We sell garden machines online under our own brand and want a robotic lawn mower for small gardens. It works inside a boundary wire and charges itself at the dock we already sell.

1. Mow 400 m² within a 10-hour day, recharging included. Each charge gives 2.5 hours of mowing.
2. Climb 40% slopes on grass.
3. Stay within 630 × 450 × 290 mm and 11 kg, so that one person can carry it and it travels as an ordinary parcel.
4. The owner sets the cutting height by hand, at least from 35 to 50 mm.
5. Fit our dock. Its tongue is 65 mm wide and 12 mm thick, with its middle 84 mm above the lawn, and it reaches 70 mm behind the mower's front. Two contact strips on top, 30 mm between centres, give 21 V at 2 A.
6. Meet IEC 60335-2-107. The blades stop when the nose is lifted or the owner presses one obvious control. A push of 40 N anywhere across the nose must be noticed. It slows before large obstacles and goes home in rain.
7. It lives outdoors in full sun and gets hosed down: IP66. Winter storage is −20 to 50 °C.
8. It ships assembled and must survive an 80 cm drop in its carton.
9. Owners change blades, battery and wheels with common hand tools. We refurbish returns, so scuffed outer parts must be replaceable one by one.
10. We expect 20,000 a year at a mid-market price. Cost matters, but returns cost us more than a few better parts.

The maker moulds plastics, including two-material parts, and has a toolroom and assembly lines. Its regular suppliers cover machining, presswork, casting, sintering, forging, extrusion, springs, rubber, motors, batteries and electronics.

**Design reasoning**

**What the lawn and the slope ask for**

I start with coverage. At 0.35 m/s and a 180 mm cut the mower sweeps 0.35 × 0.18 × 3600 = 227 m² an hour. If half of that is overlap, two runs of 2.5 hours cover about 570 m². A 5 Ah pack charges in about 2.5 hours at 2 A, plus the taper, so both runs fit into the day.

Next comes the slope, at the full 11 kg. Gravity pulls with 11 × 9.81 × sin 21.8° = 40 N. I allow 12 N for rolling in grass. Each of two driven wheels of 104 mm radius then needs 52 / 2 × 0.104 = 2.7 N m.

A collision at full speed carries ½ × 9.8 × 0.35² = 0.6 J. The climb already takes 52 N at the wheels, so motor current alone cannot tell a push of 40 N from a slope.

**Two wheels behind, two casters ahead**

Two driven rear wheels steer by their difference in speed, which saves a steering gear. Four driven wheels would grip better but need two more gearboxes. One caster in the middle would be cheaper than two, but the dock's tongue enters there. The rear wall of its throat lies 25 mm ahead of the swivel line, and the caster's stem swings at a radius of 36 mm, so it would strike. I put two casters 200 mm apart, and the disc between them and the wheels. I aim for two thirds of the weight on the rear axle. At 11 kg that puts 67 N on it on the slope, so the climb's 52 N ask for a grip coefficient of up to 0.8, less what the slope itself shifts to the rear. Hence the deep staggered lugs on the tyres.

Each caster hangs on a bent 8 mm stainless rod with no fork to collect grass. If three times the mower's weight lands on one caster, the rod sees 288 N × 33 mm / 50 mm³ = 190 MPa. Annealed 304 yields at about 200, and the tight bends add to the stress, so a harder or thicker rod must be worked out before release.

**Driving the wheels**

A worm gear is compact, but at about 40% efficiency the motor would need 2.7 / 85 / 0.4 = 0.08 N m, and the 42 mm motor is rated at 0.06. Three spur stages, 64/14, 56/12 and 48/12, give 85.3:1. At 80% efficiency the slope takes 0.04 N m, and the wheel has 4.1 N m rated. The first gear is acetal, for quiet running at the fastest mesh. The slow gears are sintered steel.

The 12 mm wheel shaft runs in a 6000 and a 6001 bearing, 28 mm apart. With 288 N at the middle of the tyre, the outer bearing carries about 570 N, well within its static rating of about 2,400 N. The bearing seats in the PBT-GF30 case and plate are bored after moulding, because shrinkage would spoil the alignment of the gears.

**Cutting, and setting the height**

Three small blades swing on a disc, so a stone folds a blade back. A rigid bar would pass the blow to the shaft. The motor drives the disc directly at up to 3,100 rpm, so the tips run at 29 m/s and there is no belt to foul.

The motor must stay dry and still move up and down. Bellows would sit in wet clippings. I put the motor in a sealed cup that slides in a tower of the tub, closed above and open only downward. An ordinary M10 screw would take 20 turns for 30 mm of travel. A face cam does it in 300°, with seven notches from 30 to 60 mm. The cutter hangs on the cam by its own weight, so a hump in the lawn can also lift it.

**A nose that feels**

Shell, band, skirt and rear panel form one floating body on eight studs under the tub's rim. It slides 5 mm backward against two springs. Rubber posts would be simpler, but they also yield sideways, and the throat would wander off the fixed contacts.

Each spring has a rate of 0.85 N/mm and is pressed from 40 to 30 mm, so together they hold 17 N. The body weighs about 1.4 kg and pulls with 5 N on the slope, so it stays put. A magnet on each side should leave its Hall switch after about 3.4 mm. That takes 17 + 6 N from the springs and about 4 N of friction: 27 N in the middle, and an estimated 33 N at a corner, on level ground.

Each wheel arch is a strip about 200 mm long. Held only at its front it could be pressed onto the tyre, so the shell's rear screw also clamps a lug on it.

Lifting the nose lets the caster stems drop 12 mm, which takes a magnet away from a second Hall switch. The red stop key works two switches. Either one clears a latch on the motor supply, and only a fresh start at the panel sets it again.

**Keeping water out**

The boards and the wheel motors sit inside one sealed tub. The inner cover presses a 4 mm sponge cord to 2.6 mm, held by 20 screws. Lip seals close the wheel and cutter shafts, foam gaskets the gearboxes and the battery bay, and a membrane lets the tub breathe. The shell's two ultrasonic sensors, which look ahead, and its rain probe end in one sealed M12 plug. The cutter's lead has a loop for its travel.

**Materials and moulds**

At 20,000 a year the large parts are injection moulded. The visible shell is ASA, for the sun. Band and skirt are impact-grade polypropylene, for knocks in the cold. The tub is PP-GF30, for stiffness. The shell leaves its mould tilted 10° for the overhang of the nose, so its screw bosses lean the same way.

**Power and the dock**

One row of five 2 Ah cells holds 36 Wh and lasts 1.2 hours at the expected mean draw of 29 W. Two rows hold 72 Wh and last 2.5, with nothing in hand, so wet or tall grass would cut the run short. I therefore take two rows of 2.5 Ah cells of the same size. They hold 5 Ah × 18 V = 90 Wh and last 90 / 29 = 3.1 hours. They cost more and charge for half an hour longer, for which the day has room. The charging contacts are bronze hairpins that trail from the mouth. The tongue lifts each by 5.4 mm, which at 0.7 N/mm presses it with about 4 N.

**Putting it together, and taking it apart**

The cutter unit goes up into the tower first, then gearboxes, casters, contacts and boards. The inner cover closes the tub. The floating body follows, then wheels, disc and battery. The battery comes out downward behind six screws. Each drive wheel has one screw under a plug, and each caster comes off whole with three screws. A long screwdriver through the disc into the guard locks it while the blades are changed. The shell comes off with four screws from below.

**Check against the brief**

1. Area: about 570 m² in two runs by calculation; whether the disc's pauses (see the weak spots) leave 400 m² of it must still be checked. Run time: 90 / 29 = 3.1 h, which leaves 0.6 h in hand for wet or tall grass. To be tested.
2. Slope: torque met, 4.1 N m against 2.7. Grip on wet grass to be tested; it seldom reaches 0.8, so the real load on the rear axle must also be worked out.
3. Size and mass: met, 566 × 402 × 259 mm against 630 × 450 × 290, and 9.8 kg against 11, with 1 kg of it reckoned for leads and the boards' parts.
4. Cutting height: met, 30 to 60 mm in steps of 5, where 35 to 50 is asked.
5. Dock: the tongue fits the throat of 72 × 20 mm. Charging to be tested.
6. Nose push: 33 N at the worst corner, an estimate to be tested. Nose-down on a 40% slope the body's weight adds 5 N. That makes 38 N of the 40 allowed, too close for an estimate, so softer springs have to be worked out. The standard, lift, stop, rain and obstacle sensing are to be tested.
7. IP66, sun and storage: to be tested.
8. Carton drop: to be tested. The drop carries 77 J and the nose springs take 0.1 J, so the carton, which isn't designed yet, must hold the mower by its tub and drive wheels and spare the casters.
9. Service: met; screwdrivers and hex keys do it, with fresh thread lock on the blade and wheel screws. A new shell also needs new ultrasonic sensors, a new rain probe and a new strike disc for the hatch's magnet, because they are glued in. A new hatch needs a new magnet. Either job also takes a punch, to drive out the hatch's two pins.
10. Volume: the processes suit it. Price not costed.

Some weak spots remain. The slide feels only what pushes the nose or its corners backward; contacts while reversing or turning on the spot rely on motor current. That cannot tell a person from a slope, so the controller brakes the disc to a standstill ahead of each such move. What these pauses cost in area and run time has to be worked out. At full speed against a wall the body still reaches its stops, so ribs in the shell take that blow on the tub's rim.

design.py (build123d, millimetres) builds the pieces and their assembly, and ends with product, the parts list, where each made piece names the folder of its shop programs. Its other words: bodies: what moves as one, the first standing still; joins: how the copies of a body hold; joints: a tree, each at 0 in the pose drawn; stops: copies that meet at the end of a range; couples: gears, screws, belts and cables; followers: pushed along until they touch; rolls: how it runs on the floor; springs: their two ends; cables: drawn only; order: each copy with the way it comes from, and how far; show: about six seconds of the product at work; along: threaded on before the wire is fixed; yearly: how many are made in a year; spec: the ratings, loads, sizes and flows of such a product; drives: what moves each axis. Part 1 of 4:

FILE: design.py
"""Robotic lawn mower, 566 x 402 x 259: two driven wheels, two casters and a disc with three swinging blades.

The origin lies on the lawn under the middle of the rear axle; the nose points to -y and +x is the mower's left.
"""
from functools import cache
from math import acos, atan, cos, degrees, hypot, pi, radians, sin, tan

from build123d import *


# Mouldings in general
WALL, DRAFT, FINE_DRAFT = 3, 1, 0.6
BOSS, PILOT, PILOT_DEPTH, CLEAR = 8.6, 3.4, 12, 4.8  # for 4.2 thread-forming screws
SMALL_BOSS, SMALL_PILOT, SMALL_DEPTH, SMALL_CLEAR = 6.2, 2.3, 9, 3.3  # for 2.9 thread-forming screws
WELL = 9.6  # room for a 4.2 screw's head
SIDES = (1, -1)

# Shell
RIDGE_X, RIDGE_Y, RIDGE_Z = 113, -47, 259
BONNET_SLOPE, DECK_SLOPE, FLANK_SLOPE = 15.6, 10.6, 13.5
SHOULDER_X, NOSE_CORNER_Y, TAIL_CORNER_Y = 151, -372, 102
BROW = [(0, -424), (40, -414.5), (76, -402.5), (108, -390), (130, -381), (142, -376), (151, NOSE_CORNER_Y)]
SEAM = [(0, -416), (38, -409.5), (76, -402), (113, -392), (142, -378), (159, -358), (166, -331)]
HEM = [(0, -417), (38, -412), (78, -406), (119, -397), (150, -382), (168, -355), (173, -314)]  # its middle has draft
TAIL = [(0, 139), (30, 136), (75, 127), (117, 115), (SHOULDER_X, TAIL_CORNER_Y), (175, 92)]
SEAM_Z, SEAM_SLOPE, BAND_HEIGHT = 100, 5, 29
SHELL_PULL = 10  # the shell leaves its mould leaning forward, for the overhang of its nose
TAIL_LIP = 6.5
ARCH_FOOT_Y, ARCH_KNEE_Y, ARCH_WIDTH, ARCH_SWEEP, ARCH_LIP, ARCH_TOE = -137, -103, 17, 12, 5.5, 5
ARCH_LUG = 18
SCOOP = [(77, -221), (125, -221), (115, -88), (92, -88)]
SCOOP_FLOOR_Z, SONAR_X, SONAR_Z, SONAR_HOLE = 209.5, 103.5, 228, 16
DECK = [(0, -22), (86, -6), (122, 135)]
DECK_Z, DECK_FALL, DECK_WALL_SLOPE, DECK_FRONT_Y = 235, 3, 22, -34
HATCH_HALF, HATCH_FRONT_Y, HATCH_BACK_Y, HATCH_WALL, HATCH_GAP, NOTCH_HALF, NOTCH_LIP_Z = 66, -247, -2, 2.6, 0.8, 13, 251
HINGE_DEPTH, HINGE_SETBACK, HINGE_PIN, HINGE_PIN_LENGTH, KNUCKLE, HATCH_OPEN = 6, 22, 4, 24, (9, 12), 95
HINGE_PIN_END, HINGE_RAIL = HATCH_HALF + 9, (HATCH_HALF + 5.4, HATCH_HALF + 7.8)
HATCH_RIB, HATCH_RIB_END, HATCH_TAIL, CATCH_AT, CATCH_MAGNET, STRIKE = 16, 180, 8, (40, -20, 239), (6, 3), (10, 1)
SHELL_SCREWS = [(s * x, y, z) for x, y, z in ((139, -350, 142), (138.5, 46, 218)) for s in SIDES]  # they lean with the pull
BUMP_RIBS, BUMP_RIB, BUMP_GAP, BUMP_RIB_RISE = [s * x for x in (53, 88) for s in SIDES], 1.4, 0.5, 12
KEY = [(48, 23), (51, 60), (44, 75)]
KEY_TOP_Z, KEY_WALL, KEY_Y = 241, 2.6, 49
KEY_FLANGE, KEY_ARM_X, KEY_HINGE_Y, KEY_TRUNNION, KEY_SWING, KEY_POST, KEY_POST_X = 2.5, 27, -18, 4.4, 2.6, 5.8, 38  # 3 mm at the middle of the key
KEY_TRUNNION_END, KEY_POST_TAPER = KEY_ARM_X + 11.5, 2.5  # the posts taper, so that the springs can lean as the shell slides
RAIN_Y, RAIN_PITCH, RAIN_PIN, RAIN_PIN_LENGTH = 4, 12, 3, 16

# Band, skirt and rear panel
SLOT_HALF, SLOT_LOW, SLOT_HIGH, SLOT_BACK_Y = 37, 75.5, 96, -398
LEDGE = 17
SKIRT = [(0, -402), (38, -398.5), (77, -394), (115, -388), (145, -375), (161, -350), (166, -312)]
SKIRT_LOW_Z, SKIRT_RISE, SKIRT_TUCK, SKIRT_TOP_END_Y, SKIRT_LOW_END_Y = 40.5, 3.9, 3, -143, -160
COMB_TEETH, COMB_PITCH, COMB_GAP, COMB_HEIGHT, COMB_DEPTH = 10, 19, 13, 21, 14
SKIRT_NOSE_SCREWS, SKIRT_NOSE_SEAT = [(s * 47, -401) for s in SIDES], 5.6  # their heads lie hidden behind the band
SKIRT_GATE, BAND_GATE = (167, SKIRT_TOP_END_Y - 3.5), (0, HEM[0][1] + 1.9)  # level pads for the sprues
SKIRT_SIDE_SCREWS = [(s * 148, y) for y in (-240, -190) for s in SIDES]
REAR_LOW_Z, REAR_CUT_Z, REAR_CUT_HALF, REAR_RETURN_Y, REAR_BEVEL = 103, 119, 124, 58, 2

# Floating body: shell, band, skirt and rear panel hang on eight studs of the tub, and slide back as one against two springs
BUMP_TRAVEL = 5
STUD, STUD_PLAY, STUD_LIFT, STUD_OUT = 8, 0.5, 0.4, 2  # its play to each side and upward, and how far it stands outside the cover's screws
WIDE_WASHER, HANGER_WELL, PILLAR_WALL = (12, 4.3, 1), 13.2, 2.4
BUMP_SPRING, BUMP_SPRING_FITTED = {"wire": 0.9, "outer": 10, "active_coils": 9, "free_length": 40}, 30
BUMP_SPRING_X, BUMP_SPRING_Z, SPRING_NOSE, SPRING_PLAY = 52.5, 110, (2.2, 6, 7.4), 0.4
BUMP_MAGNET, BUMP_MAGNET_X, BUMP_MAGNET_Z, BUMP_MAGNET_AHEAD = (10, 10), 132, 140, 4  # it lies ahead of its Hall switch, south pole to the rear

# Drive wheels
WHEEL_R, TREAD_R, RIM_R, WHEEL_IN_X, WHEEL_WIDTH = 104, 96.5, 89, 155, 43.5
LUGS, LUG_ROOT, LUG_TIP, LUG_LENGTH, LUG_PHASE = 16, 7.5, 3, 21, 3
CAP_R, CAP_FLAT_R, CAP_HOLE, CAP_SCREW_R, CAP_SEAT_Z, WEB_Z = 85, 62, 13, 50, 34, 8
SWIRL = [(74, 134), (74.5, 115), (74, 96), (53, 55)]  # one arm, as radius and angle
SWIRL_WINDOW = [(60, 124), (62, 110), (62, 95), (44, 53), (38, 47), (16, 29), (33, 106)]
AXLE_Z = WHEEL_R

# Casters
CASTER_X, CASTER_Y, CASTER_TRAIL, CASTER_R, CASTER_WIDTH, CASTER_FACE_R = 100, -309, 14, 40, 45, 30
STEM, STEM_BEND, STEM_ARM_Z, STEM_LEG_X, STEM_AXLE_END, STEM_TOP_Z = 8, 10, 85, -33, 16, 138.5
CASTER_EARS = [(-29, 0), (12, -26.5), (12, 26.5)]
SLEEVE, SLEEVE_LOW_Z, SLEEVE_TOP_Z, CASTER_DROP, CASTER_CAP, CASTER_CAP_HEIGHT = 16.5, 96.6, 121, 12, 13, 7.8
CASTER_NUT_Z, LIFT_MAGNET = SLEEVE_TOP_Z + CASTER_DROP, (4, 2)  # 22 mT at the Hall switch on the lawn, under 1 mT when dropped
CASTER_CAP_Z = CASTER_NUT_Z + 1.5
CASTER_DOME_Z = CASTER_CAP_Z + CASTER_CAP_HEIGHT + 0.7  # the cap turns clear of the tub
CASTER_HUB_END, CASTER_BEARING, STEM_WASHER = 11, (8, 22, 7), (16, 8.4, 1.6)  # two 608-2RS in each wheel

# Chassis tub and inner cover
TUB_HALF, TUB_FRONT_Y, TUB_BACK_Y, TUB_CORNER = 123, -359, 92, 20
TUB_WALL, TUB_RIB, TUB_RIB_Z, COVER_RIB, COVER_RIB_HEIGHT = 4, 1.8, 100, 1.5, 9
FLOOR_Z, MID_FLOOR_Z, NOSE_FLOOR_Z, MID_STEP_Y, NOSE_STEP_Y = 60, 79.5, 100, -145, -236
GUTTER_Z, RIM_Z, GROOVE, CORD, CORD_PRESSED, COVER_Z, COVER_BREAK_Y = 146, 156, 4.6, 4, 2.6, 188, -262
COVER_STEP_Z, COVER_STEP_DRAFT = 179.5, 2  # the open hatch stands against this step
RIM_X, RIM_FRONT_Y, RIM_BACK_Y = TUB_HALF + 11.5, TUB_FRONT_Y - 11.5, TUB_BACK_Y + 11.5
COVER_SCREWS = [(s * x, y) for x, y in [(RIM_X, -325), (RIM_X, -230), (RIM_X, -146), (RIM_X, -58), (RIM_X, 16), (RIM_X, 74), (35, RIM_FRONT_Y), (101, RIM_FRONT_Y), (88, RIM_BACK_Y), (26, RIM_BACK_Y)] for s in SIDES]
BAND_SCREWS = [(s * x, y) for x, y in [(RIM_X + STUD_OUT, -262), (RIM_X + STUD_OUT, -168), (72, RIM_FRONT_Y - STUD_OUT - BUMP_TRAVEL)] for s in SIDES]
GUTTER_WIDTH, BAND_LUG, STUD_END_Z = GROOVE + 3.6, 12, GUTTER_Z - STUD_LIFT - WALL
REAR_SCREWS = [(s * 44, RIM_BACK_Y + STUD_OUT + BUMP_TRAVEL) for s in SIDES]
BAY_HALF, BAY_Y, BAY_LENGTH, BAY_TOP_Z, BAY_LAP = 76, 8, 72, 106, 7
BAY_SCREWS = [(s * x, BAY_Y + y) for x, y in ((88.5, 0), (41, -48.5), (41, 48.5)) for s in SIDES]
PACK, PACK_X = (98, 70, 40), 20  # ten 18650 cells, set aside for their lead and the fingers
BAY_SCOOP = (26, 13, 1.5)  # radius, reach and depth of the hollow behind the cover
HANDLE_SCREWS = [(s * x, y) for x, y in ((80, 65), (76, 78)) for s in SIDES]
HANDLE_BACK_Y, HANDLE_BAR, HANDLE_DEPTH, HANDLE_RISE, FINGER_ROOM = 127, 19, 14, 12, (60, 76, 112)
DOCK = [(x, SLOT_BACK_Y + BUMP_TRAVEL + y) for x, y in ((41.5, 2), (39.5, 32), (32, 59))]  # its mouth is wider than the slot
DOCK_FRONT_Y, DOCK_BACK_Y, DOCK_WALL = DOCK[0][1], DOCK[-1][1], 2.5
DOCK_SCREWS = [(s * 20, DOCK_BACK_Y + 7.5) for s in SIDES]
DOCK_TAB_Y, DOCK_GUSSETS, DOCK_GUSSET = DOCK_BACK_Y + 32, [x + s * 6 for x, _ in DOCK_SCREWS for s in SIDES], 1.4
CONTACT_X, CONTACT_Y, CONTACT_WIDTH, CONTACT_THICK, CONTACT_RADIUS = 15, DOCK_BACK_Y - 8, 12, 0.5, 1.25
CONTACT_HEEL, CONTACT_LEGS, CONTACT_BENDS = 5, (57.6, 38.5, 6), (157, 53)  # 0.7 N/mm; 450 MPa when lifted to the top of the slot
INSERT, INSERT_HOLE, INSERT_BOSS = (6.3, 8), 5.6, 11.6  # M4 heat-set inserts
GASKET, GASKET_GAP = 2, 1.3  # closed-cell EPDM foam
CONSOLE_HALF, CONSOLE_Y, CONSOLE_LENGTH, CONSOLE_Z, KEY_STEM = 55, -96, 78, 214, 13.2
CONSOLE_KEYS = [(x, y) for y in (12, 27) for x in (-27, -9, 9, 27)]
KEY_WINDOW, FILM = (14, 12), 0.25
DISPLAY, DISPLAY_Y = (66, 34, 9.5), -15
SWITCH_X, SWITCH_Z, SWITCH_THREAD, SWITCH_TRAVEL, PLUNGER_HEIGHT, TURRET = 12.5, 214, 12, 4, 11, (56, 32)  # the turret has room for a box spanner
MAIN_SWITCH, BULKHEAD, BULKHEAD_HEIGHT, BULKHEAD_REACH = (-50, -176, COVER_Z), (79, 5, COVER_Z), 30, 30
BUSHES = [*((s * SWITCH_X, KEY_Y, SWITCH_Z) for s in SIDES), MAIN_SWITCH, BULKHEAD]  # each is sealed by an O-ring under its flange
KEY_SEAT_Z, KEY_SPRING = KEY_TOP_Z - KEY_WALL, {"wire": 0.9, "outer": 13, "active_coils": 10, "free_length": 58}

# Boards
BOARD = 1.6
MAIN_BOARD, MAIN_BOARD_Y, MAIN_BOARD_Z = (180, 120), 4, 121
MAIN_HOLES = [*((s * x, y) for x, y in ((72, -24), (24, -24), (52, 35)) for s in SIDES), (0, 35)]
MAIN_RESTS = [(s * x, -54) for x in (24, 78) for s in SIDES]  # posts under the front row of sockets
PANEL_BOARD, PANEL_BOARD_Z = (98, 68), CONSOLE_Z - KEY_STEM - BOARD
PANEL_HOLES = [(s * 43, y) for y in (-27, 27) for s in SIDES]
SENSOR_BOARD, SENSOR_BOARD_Z, SENSOR_HOLES, BUMP_SWITCH = (-44, 18.5, -23, 23), 147.8, [(-14, -17), (-14, 17)], (16.4, 0)
CONNECTORS = {  # width, depth, height of the socket, and height with its plug
    "Motor": (15.6, 7.4, 9.9, 17.6), "Battery": (12.6, 7.4, 9.9, 17.6), "Power": (9.6, 7.4, 9.9, 17.6),
    "Signal": (7.4, 5.8, 7, 9.8), "Switch": (9.9, 5.8, 7, 9.8), "Sensor": (14.9, 5.8, 7, 9.8), "Harness": (17.4, 5.8, 7, 9.8), "Panel": (22.4, 5.8, 7, 9.8)}
MAIN_SOCKETS = {
    "charger": ("Power", -82, 10), "left motor": ("Motor", 48, -53), "right motor": ("Motor", -48, -53), "cutter": ("Motor", 0, -53),
    "left sensor": ("Sensor", 68, -53), "right sensor": ("Sensor", -68, -53), "left stop": ("Signal", 22, 53), "right stop": ("Signal", -22, 53),
    "main switch": ("Switch", -38, 53), "shell": ("Harness", 78, -12), "panel": ("Panel", 52, 53)}
PANEL_SOCKET, SENSOR_SOCKET = (42, 0), (-37, 0)
BATTERY_SOCKET, BAY_WINDOW = (-63, BAY_Y - MAIN_BOARD_Y), (22, 46)  # under the main board, plugged from the bay

# Wheel gearbox: z points outward from the tub's side, x forward from the axle
STAGES = [(1.25, 48, 12), (1, 56, 12), (0.7, 64, 14)]  # module, wheel and pinion, from the axle to the motor
SHIFT, BACKLASH = 0.3, 0.16
CENTRES = [sum(m * (big + small) / 2 for m, big, small in STAGES[:k]) for k in range(4)]
PAD_X, CASE_FRONT, CASE_BACK, CASE_HALF, CASE_HEIGHT = 124, 138, -40, 40, 25
CASE_SCREWS = [(x, s * 31) for x in (CASE_BACK + 9, CASE_FRONT - 9) for s in SIDES]
PLATE = [(-16, -27), (6, -35), (106, -35), (123, -17), (123, 17), (106, 35), (6, 35), (-16, 27), (-23, 14), (-23, -14)]
PLATE_SCREWS = [(x, s * 29.5) for x in (19, 97) for s in SIDES]
PAD_BOSS, GEAR_PIN, GEAR_PIN_LENGTH, SPLINE_END_Z = 12, 6, 32, 16.5
BUSH_SEAT, BUSH_PRESS, BUSH_PLAY = 8, 0.03, 0.05  # the seat is H7 and the bush r7; a mandrel sizes its bore as it is pressed in
CASE_PANEL, CASE_CATCHES = (84, 120, -21, 21), (10, 92)
SHAFT, SHAFT_FLATS, HUB_FLATS, SHAFT_COLLAR, SHAFT_END_Z, HUB_SEAT = 12, 10, 9, 15, 62, 20
INNER_BEARING, OUTER_BEARING, OUTER_BEARING_Z, LIP_SEAL = (10, 26, 8), (12, 28, 8), 21, (12, 24, 6)  # 6000-2RS and 6001-2RS
DRIVE_MOTOR, DRIVE_PILOT, DRIVE_SHAFT, DRIVE_BOLTS = (42, 46), 17, 5, 30

# Cutter: z is measured from the blades
CUT_Y, CUT_HEIGHT, CUT_LOW, CUT_HIGH, CUT_WIDTH = -164, 45, 30, 60, 180
BLADE, BLADE_HOLE, BLADE_PITCH, BLADE_BEVEL = (35, 18, 0.6), 6, 18, 15
BLADE_PIVOT_R = (CUT_WIDTH - BLADE[0] - BLADE_PITCH - 1) / 2  # the blade's corners sweep the cutting width
DISC_R, DISC_Z, HUB_R, HUB_SCREW_R, HUB_THICK, HUB_PILOT = 69, 1, 18, 12.5, 5, 15
LOCK_R, LOCK_HOLE = 55, 6.5
GUARD_R, GUARD_FRONT_R, GUARD_Z, GUARD_OPEN, GUARD_TEETH = 102, 74, 15, 70, 17
CUT_MOTOR, CUT_PILOT, CUT_JOURNAL, CUT_SHAFT, CUT_FLAT, CUT_BOLTS, CUT_SEAL = (57, 42), 25, 10, 8, 3, 38, (10, 20, 5)
CUP, CUP_Z, CUP_TOP_Z, POST_TOP_Z, CUP_POST_R, CUP_PLAY = 68, GUARD_Z + WALL, 66, 112, 37, 0.25
CUP_GROMMET, FOLLOWER, FOLLOWER_Z, FOLLOWER_SCREWS = (0, 23), 6, 109, [(s * 10, -24) for s in SIDES]

# Height dial: the cutter hangs by its follower on a cam with a notch for each height
CLICK, CLICK_TURN, NOTCH_TURN, NOTCH_DEPTH = 5, 50, 10, 0.8  # mm and degrees from notch to notch, and a notch's flank
CLICKS = range((CUT_HIGH - CUT_LOW) // CLICK + 1)
DIAL_TURN, DIAL_FRONT = CLICKS[-1] * CLICK_TURN / 2, 270  # each way from the middle, where the pointer looks ahead
CAM, CAM_Z, CAM_HUB_Z = 36, 130.5, 135
SPINDLE, SPINDLE_FLAT, SPINDLE_COLLAR, COLLAR_Z, SPINDLE_TOP_Z = 10, 3.5, 14, 176, 200
TOWER_Z, NECK, NECK_CORD, KNOB, KNOB_Z, KNOB_TOP_Z, KNOB_RIB, FRICTION_Z = 182.6, 16, 3, 48, 191, 208, 2.4, 184

# Cable ways
CABLE, THIN_CABLE, WIRE, GROMMET_HOLE, DUCT_HOLE = 4, 3, 1.5, 8, 18  # the cutter's plug passes the hole in the duct
DUCT_HALF, DUCT_Z, RUN_Z, RUN_X = 11, 157, NOSE_FLOOR_Z + TUB_WALL + 3, 62
DUCT_GROMMET, VENT_AT = (0, CUT_Y + 74), (-85, 55)


def slope(angle):
    return tan(radians(angle))


def polar(r, angle):
    return r * cos(radians(angle)), r * sin(radians(angle))


def both(half):
    """A whole outline from its left half."""
    return [*half, *((-x, y) for x, y in reversed(half) if x)]


def figure(corners, z=0, r=0, on=Plane.XY):
    """A flat polygon at height z of a plane, its corners rounded by r."""
    face = Face(Wire.make_polygon([(x, y, z) for x, y in corners]))
    return on * (face.fillet_2d(r, face.vertices()) if r else face)


def panel(x0, x1, y0, y1, z=0, r=0, on=Plane.XY):
    return figure([(x0, y0), (x1, y0), (x1, y1), (x0, y1)], z, r, on)


def grown(corners, by):
    """A counter-clockwise polygon with each side moved outward."""
    out = []
    for a, b, c in zip([corners[-1], *corners], corners, [*corners[1:], corners[0]]):
        n, m = (Vector(q[1] - p[1], p[0] - q[0]).normalized() for p, q in ((a, b), (b, c)))
        shift = (n + m) * (by / (1 + n.dot(m)))
        out.append((b[0] + shift.X, b[1] + shift.Y))
    return out


def drafted(corners, z0, z1, r=0, draft=DRAFT, on=Plane.XY):
    """A prism that has the outline at z0 and narrows toward z1; a negative draft widens it."""
    less = abs(z1 - z0) * slope(draft)
    ends = figure(corners, z0, r, on), figure(grown(corners, -less), z1, r and max(r - less, 0.3), on)
    return Solid.make_loft([end.outer_wire() for end in ends], ruled=True)


def block(x0, x1, y0, y1, z0, z1, r=0, draft=DRAFT, on=Plane.XY):
    return drafted([(x0, y0), (x1, y0), (x1, y1), (x0, y1)], z0, z1, r, draft, on)


def peg(d, z0, z1, at=(0, 0), draft=DRAFT, on=Plane.XY):
    """A round boss or core that is d across at z0 and narrows toward z1."""
    foot, high = Plane(on.from_local_coords((*at, z0)), x_dir=on.x_dir, z_dir=on.z_dir * (1 if z1 > z0 else -1)), abs(z1 - z0)
    return Solid.make_cone(d / 2, d / 2 - high * slope(draft), high, foot) if draft else Solid.make_cylinder(d / 2, high, foot)


def rod(d, z0, z1, at=(0, 0), on=Plane.XY):
    return peg(d, z0, z1, at, 0, on)


def oval(d, z0, z1, x, y0, y1, draft=DRAFT):
    """A peg that is drawn out from y0 to y1."""
    def outline(r, z):
        ends = [Edge.make_three_point_arc((x - r, y, z), (x, y + way * r, z), (x + r, y, z)) for y, way in ((y0, -1), (y1, 1))]
        return Wire([ends[0], Edge.make_line((x + r, y0, z), (x + r, y1, z)), ends[1], Edge.make_line((x - r, y1, z), (x - r, y0, z))])

    return Solid.make_loft([outline(d / 2, z0), outline(d / 2 - abs(z1 - z0) * slope(draft), z1)], ruled=True)


def waisted(d, z0, z1):
    """A bore that two core pins form; it is d across where they meet."""
    end = d / 2 + (z1 - z0) / 2 * slope(FINE_DRAFT)
    return turned([(0, z0), (end, z0), (d / 2, (z0 + z1) / 2), (end, z1), (0, z1)])


def lead_in(d, z, way, size=0.5, at=(0, 0)):
    """A cone that chamfers the mouth of a bore at z; the bore runs up (1) or down (-1) from there."""
    return turned([(0, z), (d / 2 + size, z), (0, z + way * (d / 2 + size))]).moved(Location(at))


def pressed_lead_in(d, top):
    """A chamfer that a sinter punch forms at the top of a bore; it ends in a land."""
    return turned([(0, top), (d / 2 + 0.6, top), (d / 2 + 0.2, top - 0.4), (0, top - 0.4)])


def hexagon(af, z0, z1):
    return drafted([polar(af / 2 / cos(pi / 6), 60 * k) for k in range(6)], z0, z1, 0, 0)


def across(corners, x0=-260, x1=260):
    """A side profile of (y, z) corners, drawn through the mower's width."""
    return Solid.extrude(figure(corners, x0, on=Plane.YZ), (x1 - x0, 0, 0))


def turned(corners):
    """A profile of (r, z) corners, revolved about z."""
    return Solid.revolve(figure(corners, on=Plane.XZ), 360, Axis.Z)


def left_and_right(shape):
    return [shape, shape.mirror(Plane.YZ)]


def trim(point, normal, inset=0):
    """Cuts the part in hand back to a plane; what lies toward the normal goes."""
    normal = Vector(normal).normalized()
    split(bisect_by=Plane(Vector(point) - normal * inset, z_dir=normal), keep=Keep.BOTTOM)


def cut(*shapes):
    add(list(shapes), mode=Mode.SUBTRACT)


def screw_bosses(places, outer=BOSS, pilot=PILOT, depth=PILOT_DEPTH):
    """Bosses (base, mouth, at) that stand on a wall's face at base and take a screw at mouth; a long one is cored from behind the wall."""
    bosses, holes = [], []
    for base, mouth, at in places:
        way = 1 if mouth > base else -1
        bosses.append(peg(outer, mouth, base - way, at, -FINE_DRAFT))
        holes.append(peg(pilot + 0.1, mouth, mouth - way * depth, at, 0.5))
        if abs(mouth - base) > depth + 3:
            holes.append(peg(outer - 4.4, mouth - way * (depth + 2), base - way * (WALL + 4), at, -FINE_DRAFT))
    add(bosses)
    cut(*holes)


def pillar_bores(places):
    return [peg(WELL, top - WALL, foot - 4, at, -FINE_DRAFT) for foot, top, at in places]


def pillars(places):
    """Hollow pillars (foot, top, at) whose screws go in from below."""
    add([peg(WELL + 2 * PILLAR_WALL, top, foot, at, -FINE_DRAFT) for foot, top, at in places])
    cut(*pillar_bores(places), *(rod(CLEAR, top - WALL, top, at) for _, top, at in places))


def round_stud(d, z0, z1, at, spare=STUD_PLAY):
    """An oval round the way that a stud takes as the body slides back."""
    return oval(d, z0, z1, at[0], at[1] - BUMP_TRAVEL - spare, at[1] + spare, -FINE_DRAFT)


def hanger_bores(places):
    return [round_stud(HANGER_WELL, STUD_END_Z, foot - 4, at) for foot, at in places]


def hangers(places):
    """Hollow pillars (foot, at) whose slotted tops ride on the washers under the tub's studs. The slots in the nose end the travel both ways; the others are longer."""
    add([round_stud(HANGER_WELL + 2 * PILLAR_WALL, STUD_END_Z + WALL, foot, at) for foot, at in places])
    cut(*hanger_bores(places), *(round_stud(STUD + 2 * STUD_PLAY, STUD_END_Z, GUTTER_Z, at, -STUD_PLAY if at[1] < TUB_FRONT_Y else STUD_PLAY) for _, at in places))


# ---------------------------------------------------------------- the body's surfaces

def bonnet_z(y):
    return RIDGE_Z + (y - RIDGE_Y) * slope(BONNET_SLOPE)


def roof_z(y):
    return min(bonnet_z(y), RIDGE_Z - (y - RIDGE_Y) * slope(DECK_SLOPE))


def shoulder_z(y):
    """The straight crease from the nose's corner to the tail's."""
    return roof_z(NOSE_CORNER_Y) + (roof_z(TAIL_CORNER_Y) - roof_z(NOSE_CORNER_Y)) * (y - NOSE_CORNER_Y) / (TAIL_CORNER_Y - NOSE_CORNER_Y)


def flank_x(y, z):
    return SHOULDER_X + (shoulder_z(y) - z) * slope(FLANK_SLOPE)


def seam_z(y):
    return SEAM_Z + (y - SEAM[0][1]) * slope(SEAM_SLOPE)


def hem_z(y):
    return seam_z(y) - BAND_HEIGHT


def deck_z(y):
    return DECK_Z - y * slope(DECK_FALL)


def set_in(row, inset):
    """A half outline from the nose's middle round to the flank, moved inward."""
    out = []
    for a, b, c in zip([row[0], *row], row, [*row[1:], row[-1]]):
        n = Vector(a[1] - c[1], c[0] - a[0]).normalized()
        out.append((b[0] + inset * n.X, b[1] + inset * n.Y) if b[0] else (0, b[1] + inset / n.Y))
    return out


def ring(row, height, inset=0, rise=0, back=160, flank=True):
    """A closed section on a sloping plane: the two curves of the nose, the flanks and a straight back."""
    plan = set_in(row, inset)
    nose = [Vector(x, y, height(y) + rise) for x, y in plan]
    tail = Vector(nose[-1].X, back, height(back) + rise)
    for p in (nose[-1], tail) if flank else ():
        p.X = flank_x(p.Y, p.Z - rise * (height is not bonnet_z)) - inset
    half = [Edge.make_spline(nose, parameters=list(range(len(nose)))), Edge.make_line(nose[-1], tail)]
    return Wire([*half, Edge.make_line(tail, (-tail.X, tail.Y, tail.Z)), *(e.mirror(Plane.YZ) for e in reversed(half))])


def ruled(*rings):
    return Solid.make_loft(list(rings), ruled=True)


def leaning(y, z, angle=SHELL_PULL):
    """A plane through (0, y, z) whose normal leans forward."""
    return Plane((0, y, z), x_dir=(1, 0, 0), z_dir=(0, -sin(radians(angle)), cos(radians(angle))))


def arch_y(z):
    """The front edge of the wheel arch."""
    foot, knee = hem_z(ARCH_FOOT_Y), shoulder_z(ARCH_KNEE_Y)
    return ARCH_FOOT_Y + (ARCH_KNEE_Y - ARCH_FOOT_Y) * (z - foot) / (knee - foot)


def arch_profile(back=0, down=1):
    """All that lies behind the arch's front edge and under its top edge and the tail's lip."""
    knee = shoulder_z(ARCH_KNEE_Y + back) - down
    turn_y = TAIL_CORNER_Y - (TAIL_LIP - 1) / (slope(DECK_SLOPE) + shoulder_z(1) - shoulder_z(0))
    return [(arch_y(20) + back, 20), (220, 20), (220, roof_z(220) - TAIL_LIP + 1 - down), (turn_y, shoulder_z(turn_y) - down), (arch_y(knee) + back, shoulder_z(arch_y(knee) + back) - down)]


def tail_face(inset, z, front=-500):
    """The plan of the tail, closed far ahead."""
    half = [(x, y - inset * 1.05, z) for x, y in TAIL]
    curve = Edge.make_spline([*((-x, y, h) for x, y, h in reversed(half[1:])), *half])
    x, y = half[-1][:2]
    return Face(Wire([curve, *Wire.make_polygon([(x, y, z), (x, front, z), (-x, front, z), (-x, y, z)], close=False).edges()]))


@cache
def hull(inset=0):
    """The faceted wedge above the band, solid."""
    nose, ridge, tail = (Vector(x, y, roof_z(y)) for x, y in ((SHOULDER_X, NOSE_CORNER_Y), (RIDGE_X, RIDGE_Y), (SHOULDER_X, TAIL_CORNER_Y)))
    facet, lean = (tail - nose).cross(ridge - nose), leaning(0, 0, SHELL_PULL + 2).z_dir
    with BuildPart() as part:
        add(ruled(ring(SEAM, seam_z, inset), ring(BROW, bonnet_z, inset, -inset / cos(radians(BONNET_SLOPE)))))
        trim(ridge, (0, slope(DECK_SLOPE), 1), inset)
        for s in SIDES:
            trim((s * ridge.X, ridge.Y, ridge.Z), (s * facet.X, facet.Y, facet.Z), inset + 0.05)
        add(Solid.extrude(tail_face(inset, tail.Z).moved(Location(lean * -160)), lean * 260), mode=Mode.INTERSECT)
    return part.part


def deck_pocket(t=0):
    """The sunken rear deck that carries the stop key."""
    high, floor = 40, leaning(0, DECK_Z, -DECK_FALL)
    plan = grown(both(DECK), t - 15 * slope(DECK_WALL_SLOPE))
    return drafted(plan, -t, high, 4 + t, -DECK_WALL_SLOPE, floor)


def scoop(t=0):
    """The trough in the bonnet that a sonar looks out of."""
    (x0, y0), (x1, _), *rear = grown(SCOOP, t - 1.5)
    return drafted([(x0 - 1, y0 - 12), (x1 + 1, y0 - 12), *rear], SCOOP_FLOOR_Z - t, RIDGE_Z + 5, 0, -2.5)


BONNET = leaning(HATCH_FRONT_Y, bonnet_z(HATCH_FRONT_Y), BONNET_SLOPE)
HINGE = BONNET.from_local_coords((0, HINGE_SETBACK, -HINGE_DEPTH))
CATCH = Plane(CATCH_AT, x_dir=(1, 0, 0), z_dir=BONNET.z_dir)


def hatch_well(t=0):
    """The opening under the hatch, from the inner cover upward."""
    half, sill = HATCH_HALF + HATCH_GAP + t, leaning(HINGE.Y, HINGE.Z, BONNET_SLOPE)
    with BuildPart() as part:
        add(block(-half + 0.5, half - 0.5, HATCH_FRONT_Y - 20, 20, COVER_Z + 0.6, RIDGE_Z + 10, draft=-FINE_DRAFT))
        trim(sill.from_local_coords((0, -hypot(HINGE_SETBACK, HINGE_DEPTH) - 0.5 - t, 0)), -sill.y_dir)
        cut(across([(DECK_FRONT_Y + t, COVER_Z - 5), (30, COVER_Z - 5), (30, deck_z(30) - t), (DECK_FRONT_Y + t, deck_z(DECK_FRONT_Y + t) - t)]))
        trim((0, HATCH_BACK_Y, 0), (0, 1, 0))
    return part.part


def hinge_notch():
    """The bearing of a hinge pin in the well's wall, open downward; beside it the pin rides on a rail of the inner cover."""
    r, y, z = HINGE_PIN / 2 + 0.12, HINGE.Y, HINGE.Z
    x0, x1 = HATCH_HALF - 1, HATCH_HALF + HATCH_GAP + WALL + 2
    dy, dz = polar(r, SHELL_PULL + 2)
    with BuildPart() as part:
        add(rod(2 * r, x0, x1, (y, z), Plane.YZ))
        add(across([(y - r, z), (y - r, z - 18), (y + dy + 18 * slope(SHELL_PULL + 2), z + dz - 18), (y + dy, z + dz)], x0, x1))
    return part.part


def shell_seat(x, y, z):
    """The face that carries a boss of the shell; at the rear, the arch's lug lies between them."""
    return Plane((x, y, z), x_dir=(1, 0, 0), z_dir=leaning(0, 0).z_dir)


def shell_lug(x, y, z, corners):
    """A lug under a boss of the shell: upright edges round the plan, and leaning faces."""
    return drafted(corners, z - 8, z + 4, 3, 0) & block(-30, 30, -30, 30, -WALL, 0, 0, 0, shell_seat(x, y, z))


def bump_rib(x):
    """Past the end of the travel it stops against the tub's rim, and spares the shell's bosses."""
    y, half = TUB_FRONT_Y - GUTTER_WIDTH - BUMP_TRAVEL - BUMP_GAP, BUMP_RIB / 2
    side = across([(y, GUTTER_Z), (y, COVER_Z), (BROW[0][1], COVER_Z), (BROW[0][1], GUTTER_Z - BUMP_RIB_RISE)])
    return block(x - half, x + half, -70, 15, -3, 35, 0, -0.5, leaning(y, GUTTER_Z)) & side & hull(WALL / 2)


DECK_UNDERSIDE = leaning(0, DECK_Z, -DECK_FALL).offset(-WALL)
KEY_PARTING = DECK_UNDERSIDE.offset(-KEY_FLANGE)
KEY_HINGE = KEY_PARTING.from_local_coords((0, KEY_HINGE_Y, 0))


def key_hole():
    """Its sides follow the shell's pull."""
    lean, middle = leaning(0, 0).z_dir, DECK_UNDERSIDE.offset(WALL / 2)
    return ruled(*(figure(grown(both(KEY), 0.8 + way * slope(DRAFT)), 0, 4, middle).moved(Location(lean * way)).outer_wire() for way in (-4, 4)))


def key_fork():
    """A notched rib under the deck, which takes the key's left trunnion along as the shell slides."""
    x0, x1, y, z, r = KEY_TRUNNION_END - 3, KEY_TRUNNION_END - 1.2, KEY_HINGE.Y, KEY_HINGE.Z, KEY_TRUNNION / 2 + 0.12
    (dy, dz), flare = polar(r, SHELL_PULL + 2), 6 * slope(SHELL_PULL + 2)
    with BuildPart() as part:
        add(block(x0, x1, DECK_FRONT_Y + WALL / 2, y + 6, z - 4, deck_z(y) - WALL / 2, 0, -DRAFT))
        cut(rod(2 * r, x0 - 1, x1 + 1, (y, z), Plane.YZ), across([(y - dy, z + dz), (y - dy - flare, z + dz - 6), (y + dy + flare, z + dz - 6), (y + dy, z + dz)], x0 - 1, x1 + 1))
    return part.part


def rain_holes():
    return [peg(4.4, 4, -8, (s * RAIN_PITCH / 2, 0), DRAFT, leaning(RAIN_Y, deck_z(RAIN_Y) - 1.5)) for s in SIDES]


@cache
def shell_body(t=0):
    with BuildPart() as part:
        add(hull(t))
        cut(deck_pocket(t), *left_and_right(scoop(t)))
    return part.part


@cache
def shell_blank():
    with BuildPart() as well_walls:
        add(hatch_well(WALL))
        add(hull(WALL / 2), mode=Mode.INTERSECT)
        cut(deck_pocket(WALL / 2))
    seats = [shell_seat(*at).offset(lug) for at, lug in zip(SHELL_SCREWS, (0, 0, WALL, WALL))]
    with BuildPart() as part:
        add(shell_body())
        cut(shell_body(WALL), across(arch_profile()))
        add([well_walls.part, *(peg(BOSS - 0.6, 0, 36, draft=-FINE_DRAFT, on=seat) & hull(WALL / 2) for seat in seats), *(bump_rib(x) for x in BUMP_RIBS), *left_and_right(key_fork())])
        cut(hatch_well(), *left_and_right(hinge_notch()), key_hole(), *rain_holes())
        add(peg(STRIKE[0] + 0.6, 0, -7, draft=-7, on=CATCH) & block(-90, 90, -50, 0, WALL / 2, 20, 0, 0, DECK_UNDERSIDE))  # pad for the catch's strike
        cut(*(peg(PILOT + 0.1, 0, depth, draft=0.5, on=seat) for seat, depth in zip(seats, (27, 27, 11, 11))))
    return part.part


@cache
def make_shell():
    with BuildPart() as part:
        add(shell_blank())
        cut(*(rod(SONAR_HOLE, -SCOOP[2][1] - 5, -SCOOP[2][1] + 3, (s * SONAR_X, SONAR_Z), Plane.XZ) for s in SIDES))
    return part.part


def hatch_edge():
    """All that lies under the hatch's side ribs. Ahead of the hinge they taper, to lie flat on the inner cover's step when it is open."""
    run = (HATCH_RIB - HATCH_TAIL) / slope(HATCH_OPEN + BONNET_SLOPE + COVER_STEP_DRAFT - 90)
    ribs = [BONNET.from_local_coords((0, y, -depth)) for y, depth in ((-55, HATCH_TAIL), (0, HATCH_TAIL), (run, HATCH_RIB), (HATCH_RIB_END, HATCH_RIB))]
    return across([*((p.Y, p.Z) for p in ribs), (DECK_FRONT_Y - 2, deck_z(DECK_FRONT_Y - 2)), (60, deck_z(60)), (60, 100), (ribs[0].Y, 100)])


def finger_notch(t=0):
    return block(-NOTCH_HALF - t, NOTCH_HALF + t, DECK[0][1] - 1.5 - t, 20, DECK_Z, DECK_Z + 36, 2 + t, -BONNET_SLOPE - 5)


def notch_window():
    """The notch's back wall stops short of the deck, and leaves a lip for the fingertip to hook under."""
    window = block(2.5 - NOTCH_HALF, NOTCH_HALF - 2.5, -8, 4, -5, 25, 0, DRAFT, leaning(DECK[0][1], DECK_Z, BONNET_SLOPE))
    return window & block(-NOTCH_HALF, NOTCH_HALF, -60, 0, DECK_Z - 10, NOTCH_LIP_Z, draft=0)


@cache
def hatch_body(t=0):
    with BuildPart() as part:
        add(hull(t))
        add(block(t - HATCH_HALF - 0.3, HATCH_HALF + 0.3 - t, -20 * bool(t) - 0.5, 270, -45, 6, 3, 0.7, BONNET), mode=Mode.INTERSECT)
        cut(deck_pocket(t), finger_notch(t))
        trim((0, HATCH_BACK_Y, 0), (0, 1, 0))
    return part.part


@cache
def make_hatch():
    r, eye, face = KNUCKLE[0] / 2, Plane(HINGE, x_dir=BONNET.y_dir, z_dir=(1, 0, 0)), STRIKE[1] + 0.3
    with BuildPart() as part:
        add(hatch_body())
        cut(hatch_body(HATCH_WALL), hatch_edge(), notch_window())
        with BuildSketch(eye.offset(HATCH_HALF - 1)) as knuckle:
            Circle(r)
            Polygon((-r, 0), (r, 0), (r + 0.4, HINGE_DEPTH - 1), (-r - 0.4, HINGE_DEPTH - 1), align=None)
        knuckle = extrude(knuckle.sketch, amount=-KNUCKLE[1], mode=Mode.PRIVATE)
        add([*left_and_right(knuckle), peg(CATCH_MAGNET[0] + 3, face, 25, draft=-FINE_DRAFT, on=CATCH) & hatch_body(HATCH_WALL / 2)])
        cut(*left_and_right(rod(HINGE_PIN - 0.08, HATCH_HALF - KNUCKLE[1] - 2, HATCH_HALF + 2, on=eye)))
        cut(peg(CATCH_MAGNET[0] + 0.2, face, face + CATCH_MAGNET[1], on=CATCH), peg(CATCH_MAGNET[0] - 1.2, face, face + 10, on=CATCH))  # seat of the catch's magnet
    return part.part


def key_body(t=0):
    """The stop key's cap, with its bevelled top."""
    plan = grown(both(KEY), -t)
    rings = [figure(grown(plan, by), z, max(3.5 - t + by, 0.6)) for by, z in ((0.2, DECK_Z - 14), (-0.2, KEY_TOP_Z - 3 - t / 2), (-2.6 + t / 2, KEY_TOP_Z - t))]
    return ruled(*(face.outer_wire() for face in rings))


def key_arm():
    """A ribbed arm that reaches forward under the deck to its trunnion."""
    x, y0, y1, z = KEY_ARM_X, KEY_HINGE.Y - 3, KEY[0][1] + 1.5, KEY_HINGE.Z
    side = across([(y0, z + 1), (y0, z - 3), (y1, z - 10), (y1 + 4, z - 10), (KEY_Y + 8, KEY_SEAT_Z + 0.5), (y1, KEY_SEAT_Z + 0.5), (y1, z - 1.2)])
    with BuildPart() as part:
        add(block(x - 0.75, x + 0.75, y0, KEY_Y + 10, z - 10, KEY_TOP_Z, 0, -FINE_DRAFT) & side)
        add(block(x - 4, x + 4, KEY_HINGE_Y - 3.5, y1 - 2, 0, KEY_FLANGE - 0.5, 1, DRAFT, KEY_PARTING))
        add(rod(KEY_TRUNNION, x, KEY_TRUNNION_END, (KEY_HINGE.Y, z), Plane.YZ))
    return part.part


@cache
def make_stop_key():
    with BuildPart() as part:
        add(key_body())
        add(drafted(grown(both(KEY), 3.5), 0, KEY_FLANGE, 6, on=KEY_PARTING))  # flange
        split(bisect_by=KEY_PARTING)
        cut(key_body(KEY_WALL))
        add(left_and_right(key_arm()))
        for s in SIDES:  # pushers, which stay over the plungers as the shell slides
            for dx, dy, ahead in ((4, 0.9, 0), (0.9, 4, BUMP_TRAVEL)):
                add(block(s * SWITCH_X - dx, s * SWITCH_X + dx, KEY_Y - dy - ahead, KEY_Y + dy, SWITCH_Z + PLUNGER_HEIGHT, KEY_SEAT_Z + 1, 0, -FINE_DRAFT))
    return part.part


@cache
def make_rain_sensor():
    with BuildPart() as part:
        add(block(-12, 12, -5.5, 5.5, 0, 3, 3, 5))
        for s in SIDES:
            cut(rod(RAIN_PIN + 0.1, 0, 3, (s * RAIN_PITCH / 2, 0)))
    return part.part


# ---------------------------------------------------------------- band, skirt and rear panel

def below(height, rise=0):
    """All that lies under a sloping plane."""
    return across([(-480, height(-480) + rise), (220, height(220) + rise), (220, -20), (-480, -20)])


@cache
def band_body(t=0):
    return ruled(ring(HEM, hem_z, t, back=-80), ring(SEAM, seam_z, t, back=-80))


def seam_ring(inset0, rise0, inset1, rise1):
    return ruled(ring(SEAM, seam_z, inset0, rise0, -80), ring(SEAM, seam_z, inset1, rise1, -80))

def arch_body(t=0):
    """The left arch's flare, solid."""
    foot, knee, tail = (Vector(flank_x(y, z), y, z) for y, z in ((ARCH_FOOT_Y, hem_z(ARCH_FOOT_Y)), (ARCH_KNEE_Y, shoulder_z(ARCH_KNEE_Y)), (TAIL_CORNER_Y, shoulder_z(TAIL_CORNER_Y))))
    out = Vector(ARCH_WIDTH, ARCH_SWEEP, shoulder_z(ARCH_SWEEP) - shoulder_z(0) - 1.2)
    with BuildPart() as part:
        add(block(SHOULDER_X - 12, 230, -170, 125, 70, 250, draft=0))
        trim(knee, out.cross(knee - foot), t)
        trim(knee, out.cross(tail - knee), t)
        trim(knee + out, (tail - knee).cross(knee - foot), t)
        trim(tail, (0.55, 1, 0.25), -2 * t)
    return part.part


def arch_opening():
    return across(arch_profile(ARCH_SWEEP + ARCH_LIP, ARCH_LIP + 1)[:2] + [(220, shoulder_z(220) - ARCH_LIP - 1)] + arch_profile(ARCH_SWEEP + ARCH_LIP, ARCH_LIP + 1)[-1:])


def arch_toe():
    """All that lies under the curve in which the left flare's foot rises to its outer edge."""
    z = hem_z(ARCH_FOOT_Y)
    x = flank_x(ARCH_FOOT_Y, z)
    with BuildSketch(Plane.XZ.offset(-ARCH_FOOT_Y - 30)) as toe:
        with BuildLine():
            curve = TangentArc((x + 1, z), (x + ARCH_WIDTH + 3, z + ARCH_TOE * 1.5), tangent=(1, 0))
            Polyline(curve @ 1, (x + ARCH_WIDTH + 3, z - 5), (x + 1, z - 5), curve @ 0)
        make_face()
    return extrude(toe.sketch, amount=45, dir=(0, -1, 0), mode=Mode.PRIVATE)


def inside_flank(inset):
    """All that lies inboard of the left flank."""
    with BuildPart() as part:
        add(block(0, 260, -200, 220, 30, 270, draft=0))
        knee = Vector(SHOULDER_X, ARCH_KNEE_Y, shoulder_z(ARCH_KNEE_Y))
        trim(knee, (1, flank_x(0, 0) - flank_x(1, 0), slope(FLANK_SLOPE)), inset)
    return part.part


def arch_dish():
    """It leads the shell's left rear boss onto the arch's lug."""
    return peg(BOSS, WALL, 2 * WALL, draft=-30, on=shell_seat(*SHELL_SCREWS[2]))


def arch_lug():
    """It holds the left arch clear of the tyre: the shell's rear screw clamps it between the boss and the rear panel's lug."""
    (x, y, z), seat, r = SHELL_SCREWS[2], shell_seat(*SHELL_SCREWS[2]), ARCH_LUG / 2
    with BuildPart() as part:
        add(block(x - r, SHOULDER_X, y - r, y + r, z + 8, z - 4, 3))
        cut(across(arch_profile(3.2, 4)))
        add(peg(BOSS + 4, 0, 2, draft=-SHELL_PULL - 2, on=seat))
        add(across(arch_profile(0.15, 1.15)), mode=Mode.INTERSECT)
        cut(arch_dish(), rod(CLEAR + 0.6, z - 2, z + 5, (x, y - 0.3)))
    return part.part


@cache
def arch_flare():
    """An angle strip round the wheel; a tongue reaches in under the shell's edge."""
    with BuildPart() as tongue:
        add(across(arch_profile(0.15, 1.15), 0, 260))
        cut(across(arch_profile(3.2, 4)), inside_flank(4))
        add(inside_flank(-2.5), mode=Mode.INTERSECT)
        trim((0, TAIL_CORNER_Y - 20, 0), (0, 1, 0.1))
    with BuildPart() as part:
        add(arch_body())
        cut(arch_body(3.2), arch_opening(), inside_flank(-0.2), drafted([(0, -200), (SHOULDER_X + 0.5, -200), (SHOULDER_X + 0.5, TAIL_CORNER_Y - 30), (SHOULDER_X + 2.5, TAIL_CORNER_Y + 8), (0, TAIL_CORNER_Y + 8)], 190, 260, draft=0))
        add([tongue.part & arch_body(), arch_lug()])
        cut(below(hem_z), arch_toe())
    return part.part


def dock_slot(t=0):
    """The throat for the dock's tongue, drawn out to the front."""
    return block(-SLOT_HALF + 1 - t, SLOT_HALF - 1 + t, SLOT_LOW - t + 0.3, SLOT_HIGH + t - 0.3, -SLOT_BACK_Y - 3 * (not t), 470, 3 + t, -DRAFT, Plane.XZ)


def throat_recess():
    """It cores out the throat's roof behind the shell's edge."""
    return block(-SLOT_HALF - 1, SLOT_HALF + 1, SLOT_BACK_Y - 30, SLOT_BACK_Y + 10, SLOT_HIGH + 2.3, SEAM_Z + 8, 0, -DRAFT) & seam_ring(3.4, -5, 3, 5)


def band_deck():
    """Shelves that carry the hangers, the shell's pillars, the magnets' posts and the springs' seats."""
    x, y = BAND_SCREWS[0][0], BAND_SCREWS[-2][1]
    shelves = [block(x - 10, 158, RIM_FRONT_Y - 6, BAND_SCREWS[2][1] + 12, 90, 135, 5, 0.5), block(44, BAND_SCREWS[-2][0] + 12, -396, y + 11, 90, 135, 5, 0.5),
               block(BUMP_MAGNET_X - 7.3, x, CASTER_Y - 15, CASTER_Y + 7, 90, 135, 2, 0.5)]
    return [side for shelf in shelves for side in left_and_right(shelf)]


def skirt_seat_z(y):
    return hem_z(y) + WALL + 0.4


def band_hangers():
    return [(seam_z(y - BUMP_TRAVEL / 2) - 1.5, (x, y)) for x, y in BAND_SCREWS]


def shell_pillar(t=0):
    """It carries the shell's left front boss, and is drawn out for the leaning screw; with no wall t, its bore."""
    x, y, z = SHELL_SCREWS[0]
    foot = seam_z(y) - (1.5 if t else 5)
    run = (z - seam_z(y) + WALL) * slope(SHELL_PULL)
    return oval(WELL + 2 * t, z + 4, foot, x, y, y + run, -FINE_DRAFT) & block(-30, 30, -30, 30, -60, 0 if t else -WALL, 0, 0, shell_seat(x, y, z))


BUMP_MAGNETS = [Plane((s * BUMP_MAGNET_X, CASTER_Y - BUMP_MAGNET_AHEAD, BUMP_MAGNET_Z), x_dir=(1, 0, 0), z_dir=(0, 1, 0)) for s in SIDES]
BUMP_SPRING_END_Y = TUB_FRONT_Y - (BUMP_SPRING_Z + BUMP_SPRING["outer"] / 2 - FLOOR_Z) * slope(FINE_DRAFT)
BUMP_SPRING_Y = BUMP_SPRING_END_Y - BUMP_SPRING_FITTED


def magnet_post(t=0):
    """It holds the left magnet beside the tub's wall, close under the rim; with no wall t, its bore."""
    (x, y, z), r, half = BUMP_MAGNETS[0].origin, BUMP_MAGNET[0] / 2, BUMP_MAGNET[1] / 2
    top, foot = (z + 2.5, seam_z(y) - 1.5) if t else (z - r - 1.5, seam_z(y) - 5)
    return block(x - r - t, x + r + t, y - half - t, y + half + t, top, foot, 0.5 + t, -FINE_DRAFT)


def magnet_bed():
    """The left magnet is pressed into it from above."""
    (x, y, z), r, half = BUMP_MAGNETS[0].origin, BUMP_MAGNET[0] / 2 - 0.04, BUMP_MAGNET[1] / 2 - 0.04
    mouth = block(x - r, x + r, y - half, y + half, z + 2, z + 3, 0, -30)
    return rod(2 * r, -half, half, on=BUMP_MAGNETS[0]) + block(x - r, x + r, y - half, y + half, z, z + 2, 0, 0) + mouth


def spring_window():
    """The core reaches through the shelf here, to form the nose of the left spring's seat."""
    x, y, (width, length, high) = BUMP_SPRING_X, BUMP_SPRING_Y, SPRING_NOSE
    return block(x - width / 2 - 0.4, x + width / 2 + 0.4, y - 0.4, y + length + 0.4, BUMP_SPRING_Z - high / 2, seam_z(y) - 5, 0, -4)


def spring_seat():
    """A wall for the left spring's front end, with a nose inside its coils and a cheek on each side."""
    x, y, z, foot = BUMP_SPRING_X, BUMP_SPRING_Y, BUMP_SPRING_Z, seam_z(BUMP_SPRING_Y) - 1
    r, (width, length, high) = BUMP_SPRING["outer"] / 2 + SPRING_PLAY, SPRING_NOSE
    with BuildPart() as part:
        add(block(x - r - 2, x + r + 2, y - WALL, y + 14, foot, z + r, 1, FINE_DRAFT))
        cut(block(x - r, x + r, y + 0.04, y + 20, foot, z + r, 0, -FINE_DRAFT))
        add(block(x - width / 2, x + width / 2, y - 1, y + length, z - high / 2, z + high / 2, 0, FINE_DRAFT))
    return part.part


@cache
def make_band():
    with BuildPart() as opening:
        add(seam_ring(LEDGE, -WALL - 2, LEDGE - 0.2, 6))
        cut(*band_deck())
    with BuildPart() as lip:  # the shell's edge stands outside it
        add(seam_ring(3.4, -1, 4.8, 3.5))
        cut(seam_ring(6.2, -2, 6, 4))
    with BuildPart() as throat:
        add(block(-SLOT_HALF - 2.4, SLOT_HALF + 2.4, SLOT_BACK_Y - 30, SLOT_BACK_Y, SLOT_LOW - 2.4, SEAM_Z + 5, 0, -FINE_DRAFT))
        add(band_body(WALL / 2) & below(seam_z, -1), mode=Mode.INTERSECT)
    hollow = band_body(WALL) & below(seam_z, -WALL)
    with BuildPart() as part:
        add(band_body())
        cut(hollow, opening.part)
        add([lip.part, throat.part, block(-6.2, 6.2, BAND_GATE[1] - 1.05, BAND_GATE[1] + 1.05, hem_z(HEM[0][1]), hem_z(HEM[0][1]) + 1, draft=0)])
        cut(dock_slot(), throat_recess(), across(arch_profile(0.15, 1.15)))
        add(left_and_right(arch_flare() - hollow))
        hangers(band_hangers())
        add([side for shape in (shell_pillar(PILLAR_WALL), magnet_post(1.5), spring_seat()) for side in left_and_right(shape)])
        cut(*(side for shape in (shell_pillar(), magnet_post(), magnet_bed(), spring_window()) for side in left_and_right(shape)))
        cut(*(rod(CLEAR + 0.6, z - 5, z + 2, (x, y + 0.3)) for x, y, z in SHELL_SCREWS[:2]))
        screw_bosses([(seam_z(y) - WALL, skirt_seat_z(y), (x, y)) for x, y in SKIRT_SIDE_SCREWS], BOSS - 0.6)
        screw_bosses([(seam_z(y) - WALL, hem_z(y) + SKIRT_NOSE_SEAT, (x, y)) for x, y in SKIRT_NOSE_SCREWS], SMALL_BOSS + 0.4, SMALL_PILOT, 2 * SMALL_DEPTH)
    return part.part


def skirt_low_z(y):
    return SKIRT_LOW_Z + (y - SKIRT[0][1]) * slope(SKIRT_RISE)


@cache
def skirt_body(t=0):
    """The skirt tucks in toward the lawn and ends in a bevel."""
    rows = ((skirt_low_z, SKIRT_TUCK + 2.6 + 0.6 * t, 0), (skirt_low_z, SKIRT_TUCK + t, 3.5), (hem_z, t - 0.2, WALL))
    return ruled(*(ring(SKIRT, height, inset, rise, -100, False) for height, inset, rise in rows))


def skirt_end():
    """All that lies behind the skirt's slanted ends."""
    low, top, r = Vector(SKIRT_LOW_END_Y, skirt_low_z(SKIRT_LOW_END_Y)), Vector(SKIRT_TOP_END_Y, hem_z(SKIRT_TOP_END_Y)), 7
    way = (top - low).normalized()
    knee = [low - Vector(r, r * slope(SKIRT_RISE) + 0.2), low + Vector(-1.5, 1.5), low + way * r, top + way * 15]
    return across([*((p.X, p.Y) for p in knee), (-60, knee[-1].Y), (-60, 20), (knee[0].X - 8, 20)])


def comb_gaps():
    """Round-topped gaps between the teeth, a little wider at the lawn."""
    top, r = SKIRT_LOW_Z + COMB_HEIGHT - COMB_GAP / 2, COMB_GAP / 2
    with BuildSketch(Plane.XZ.offset(350)) as gaps:
        with GridLocations(COMB_PITCH, 0, COMB_TEETH + 1, 1):
            with BuildLine(mode=Mode.PRIVATE) as gap:
                ThreePointArc((-r, top + 0.5), (0, top + r), (r, top + 0.5))
                Polyline((r, top + 0.5), (r + 1, SKIRT_LOW_Z - 3), (-r - 1, SKIRT_LOW_Z - 3), (-r, top + 0.5))
            add(Face(gap.wire()))
    return extrude(gaps.sketch, amount=70, dir=(0, -1, 0), mode=Mode.PRIVATE)


def throat_room():
    """The flange stops short of the band's throat and the contact holder."""
    return block(-DOCK[0][0], DOCK[0][0], -430, -380, 60, 90, 0, -3) - below(hem_z, -0.3)


def skirt_front_y(x):
    return next(a[1] + (b[1] - a[1]) * (abs(x) - a[0]) / (b[0] - a[0]) for a, b in zip(SKIRT, SKIRT[1:]) if abs(x) <= b[0])


def skirt_nose_wells():
    return [peg(6.2, hem_z(y) + SKIRT_NOSE_SEAT - 2.4, hem_z(y) - 1, (x, y), -DRAFT) for x, y in SKIRT_NOSE_SCREWS]


def skirt_pillars():
    return [(skirt_low_z(y) - 1, skirt_seat_z(y), (x, y)) for x, y in SKIRT_SIDE_SCREWS]


@cache
def make_skirt():
    fins = []  # each tooth of the comb runs back as a fin
    for k in range(COMB_TEETH):
        x = (k - (COMB_TEETH - 1) / 2) * COMB_PITCH
        y = skirt_front_y(x)
        z = skirt_low_z(y + 7)
        side = across([(y + 7.6, z - 1), (y + 4.4, z + 4), (y + 2.6, z + COMB_HEIGHT + 2), (y + COMB_DEPTH + 3, z + 11), (y + COMB_DEPTH + 4, z - 1)], x - 5, x + 5)
        fins.append(block(x - 1.8, x + 1.8, y - 5, y + 30, z - 2, z + 30, 0, FINE_DRAFT) & side)
    webs = [block(*sorted((x, x * 1.115)), y - 1.4, y + 1.4, skirt_low_z(y) - 1, hem_z(y) - 1, 0, FINE_DRAFT) & skirt_body(WALL / 2) for x, y in SKIRT_SIDE_SCREWS]
    with BuildPart() as part:
        add(ruled(ring(HEM, hem_z, 3.5, 0, -100), ring(HEM, hem_z, 4.6, WALL, -100)))  # flange inside the band
        add(skirt_body())
        cut(skirt_body(WALL), skirt_end())
        cut(comb_gaps(), throat_room())
        add(rod(6.4, hem_z(SKIRT_GATE[1]) + 1, hem_z(SKIRT_TOP_END_Y) + WALL + 0.3, SKIRT_GATE))
        add([*fins, *webs, *(peg(9.4, hem_z(y) + 1, hem_z(y) + SKIRT_NOSE_SEAT, (x, y), 2) for x, y in SKIRT_NOSE_SCREWS)])
        cut(*skirt_nose_wells(), *(rod(SMALL_CLEAR, hem_z(y), hem_z(y) + SKIRT_NOSE_SEAT, (x, y)) for x, y in SKIRT_NOSE_SCREWS))
        pillars(skirt_pillars())
        cut(below(skirt_low_z))
    return part.part


@cache
def rear_body(t=0):
    def section(z):
        inset = t + 4.8 + (RIDGE_Z - 30 - z) * slope(DRAFT)
        half = [(x, y - inset * 1.05, z) for x, y in TAIL[:4]] + [(SHOULDER_X + 1 - inset, TAIL_CORNER_Y - inset * 0.7, z)]
        x = half[-1][0]
        back = Edge.make_spline([*((-a, b, c) for a, b, c in reversed(half[1:])), *half], parameters=[-151, -117, -75, -30, 0, 30, 75, 117, 151])
        return Wire([back, *Wire.make_polygon([half[-1], (x, 20, z), (-x, 20, z), (-x, half[-1][1], z)], close=False).edges()])

    with BuildPart() as part:
        add(ruled(section(REAR_LOW_Z), section(RIDGE_Z - 20)))
        for s in SIDES:  # a facet on each corner, wider at the foot
            trim((s * (SHOULDER_X - 3.8), TAIL_CORNER_Y - 3.4, RIDGE_Z - 30), (s * 0.82, 0.57, -slope(2)), t + REAR_BEVEL)
    return part.part


def rear_cutout(t=0):
    """The lower edge steps up over the handle."""
    half = [(REAR_CUT_HALF + 8 + t, REAR_LOW_Z - 12), (REAR_CUT_HALF + 3 + t, REAR_CUT_Z - 5 + t / 2), (REAR_CUT_HALF - 6 + t / 2, REAR_CUT_Z + t)]
    return Solid.extrude(figure(both(half), 0, on=Plane.XZ), (0, 170, 0))


def rear_front_edge():
    return across([(0, 80), (REAR_RETURN_Y + 20, 80), (REAR_RETURN_Y - 5, 250), (0, 250)])


def rear_headroom():
    """All that lies under the arch's tongues, and between them under the shell's tail."""
    y0, y1 = TAIL_CORNER_Y - 10, DECK[2][1] - 16
    tail = across([(y0, 90), (170, 90), (170, roof_z(170) - WALL - 0.15), (y1, roof_z(y1) - WALL - 0.15), (y0, deck_z(y0) - WALL - 3)])
    return across(arch_profile(0, 4.05)) + (tail & block(-140, 140, 60, 200, 200, 240, 0, 3))


def rear_lug_plan():
    x, y, _ = SHELL_SCREWS[2]
    return [(x - 6, y - 6), (x + 8, y - 6), (x + 8, REAR_RETURN_Y + 4.5), (x - 6, y + 6)]
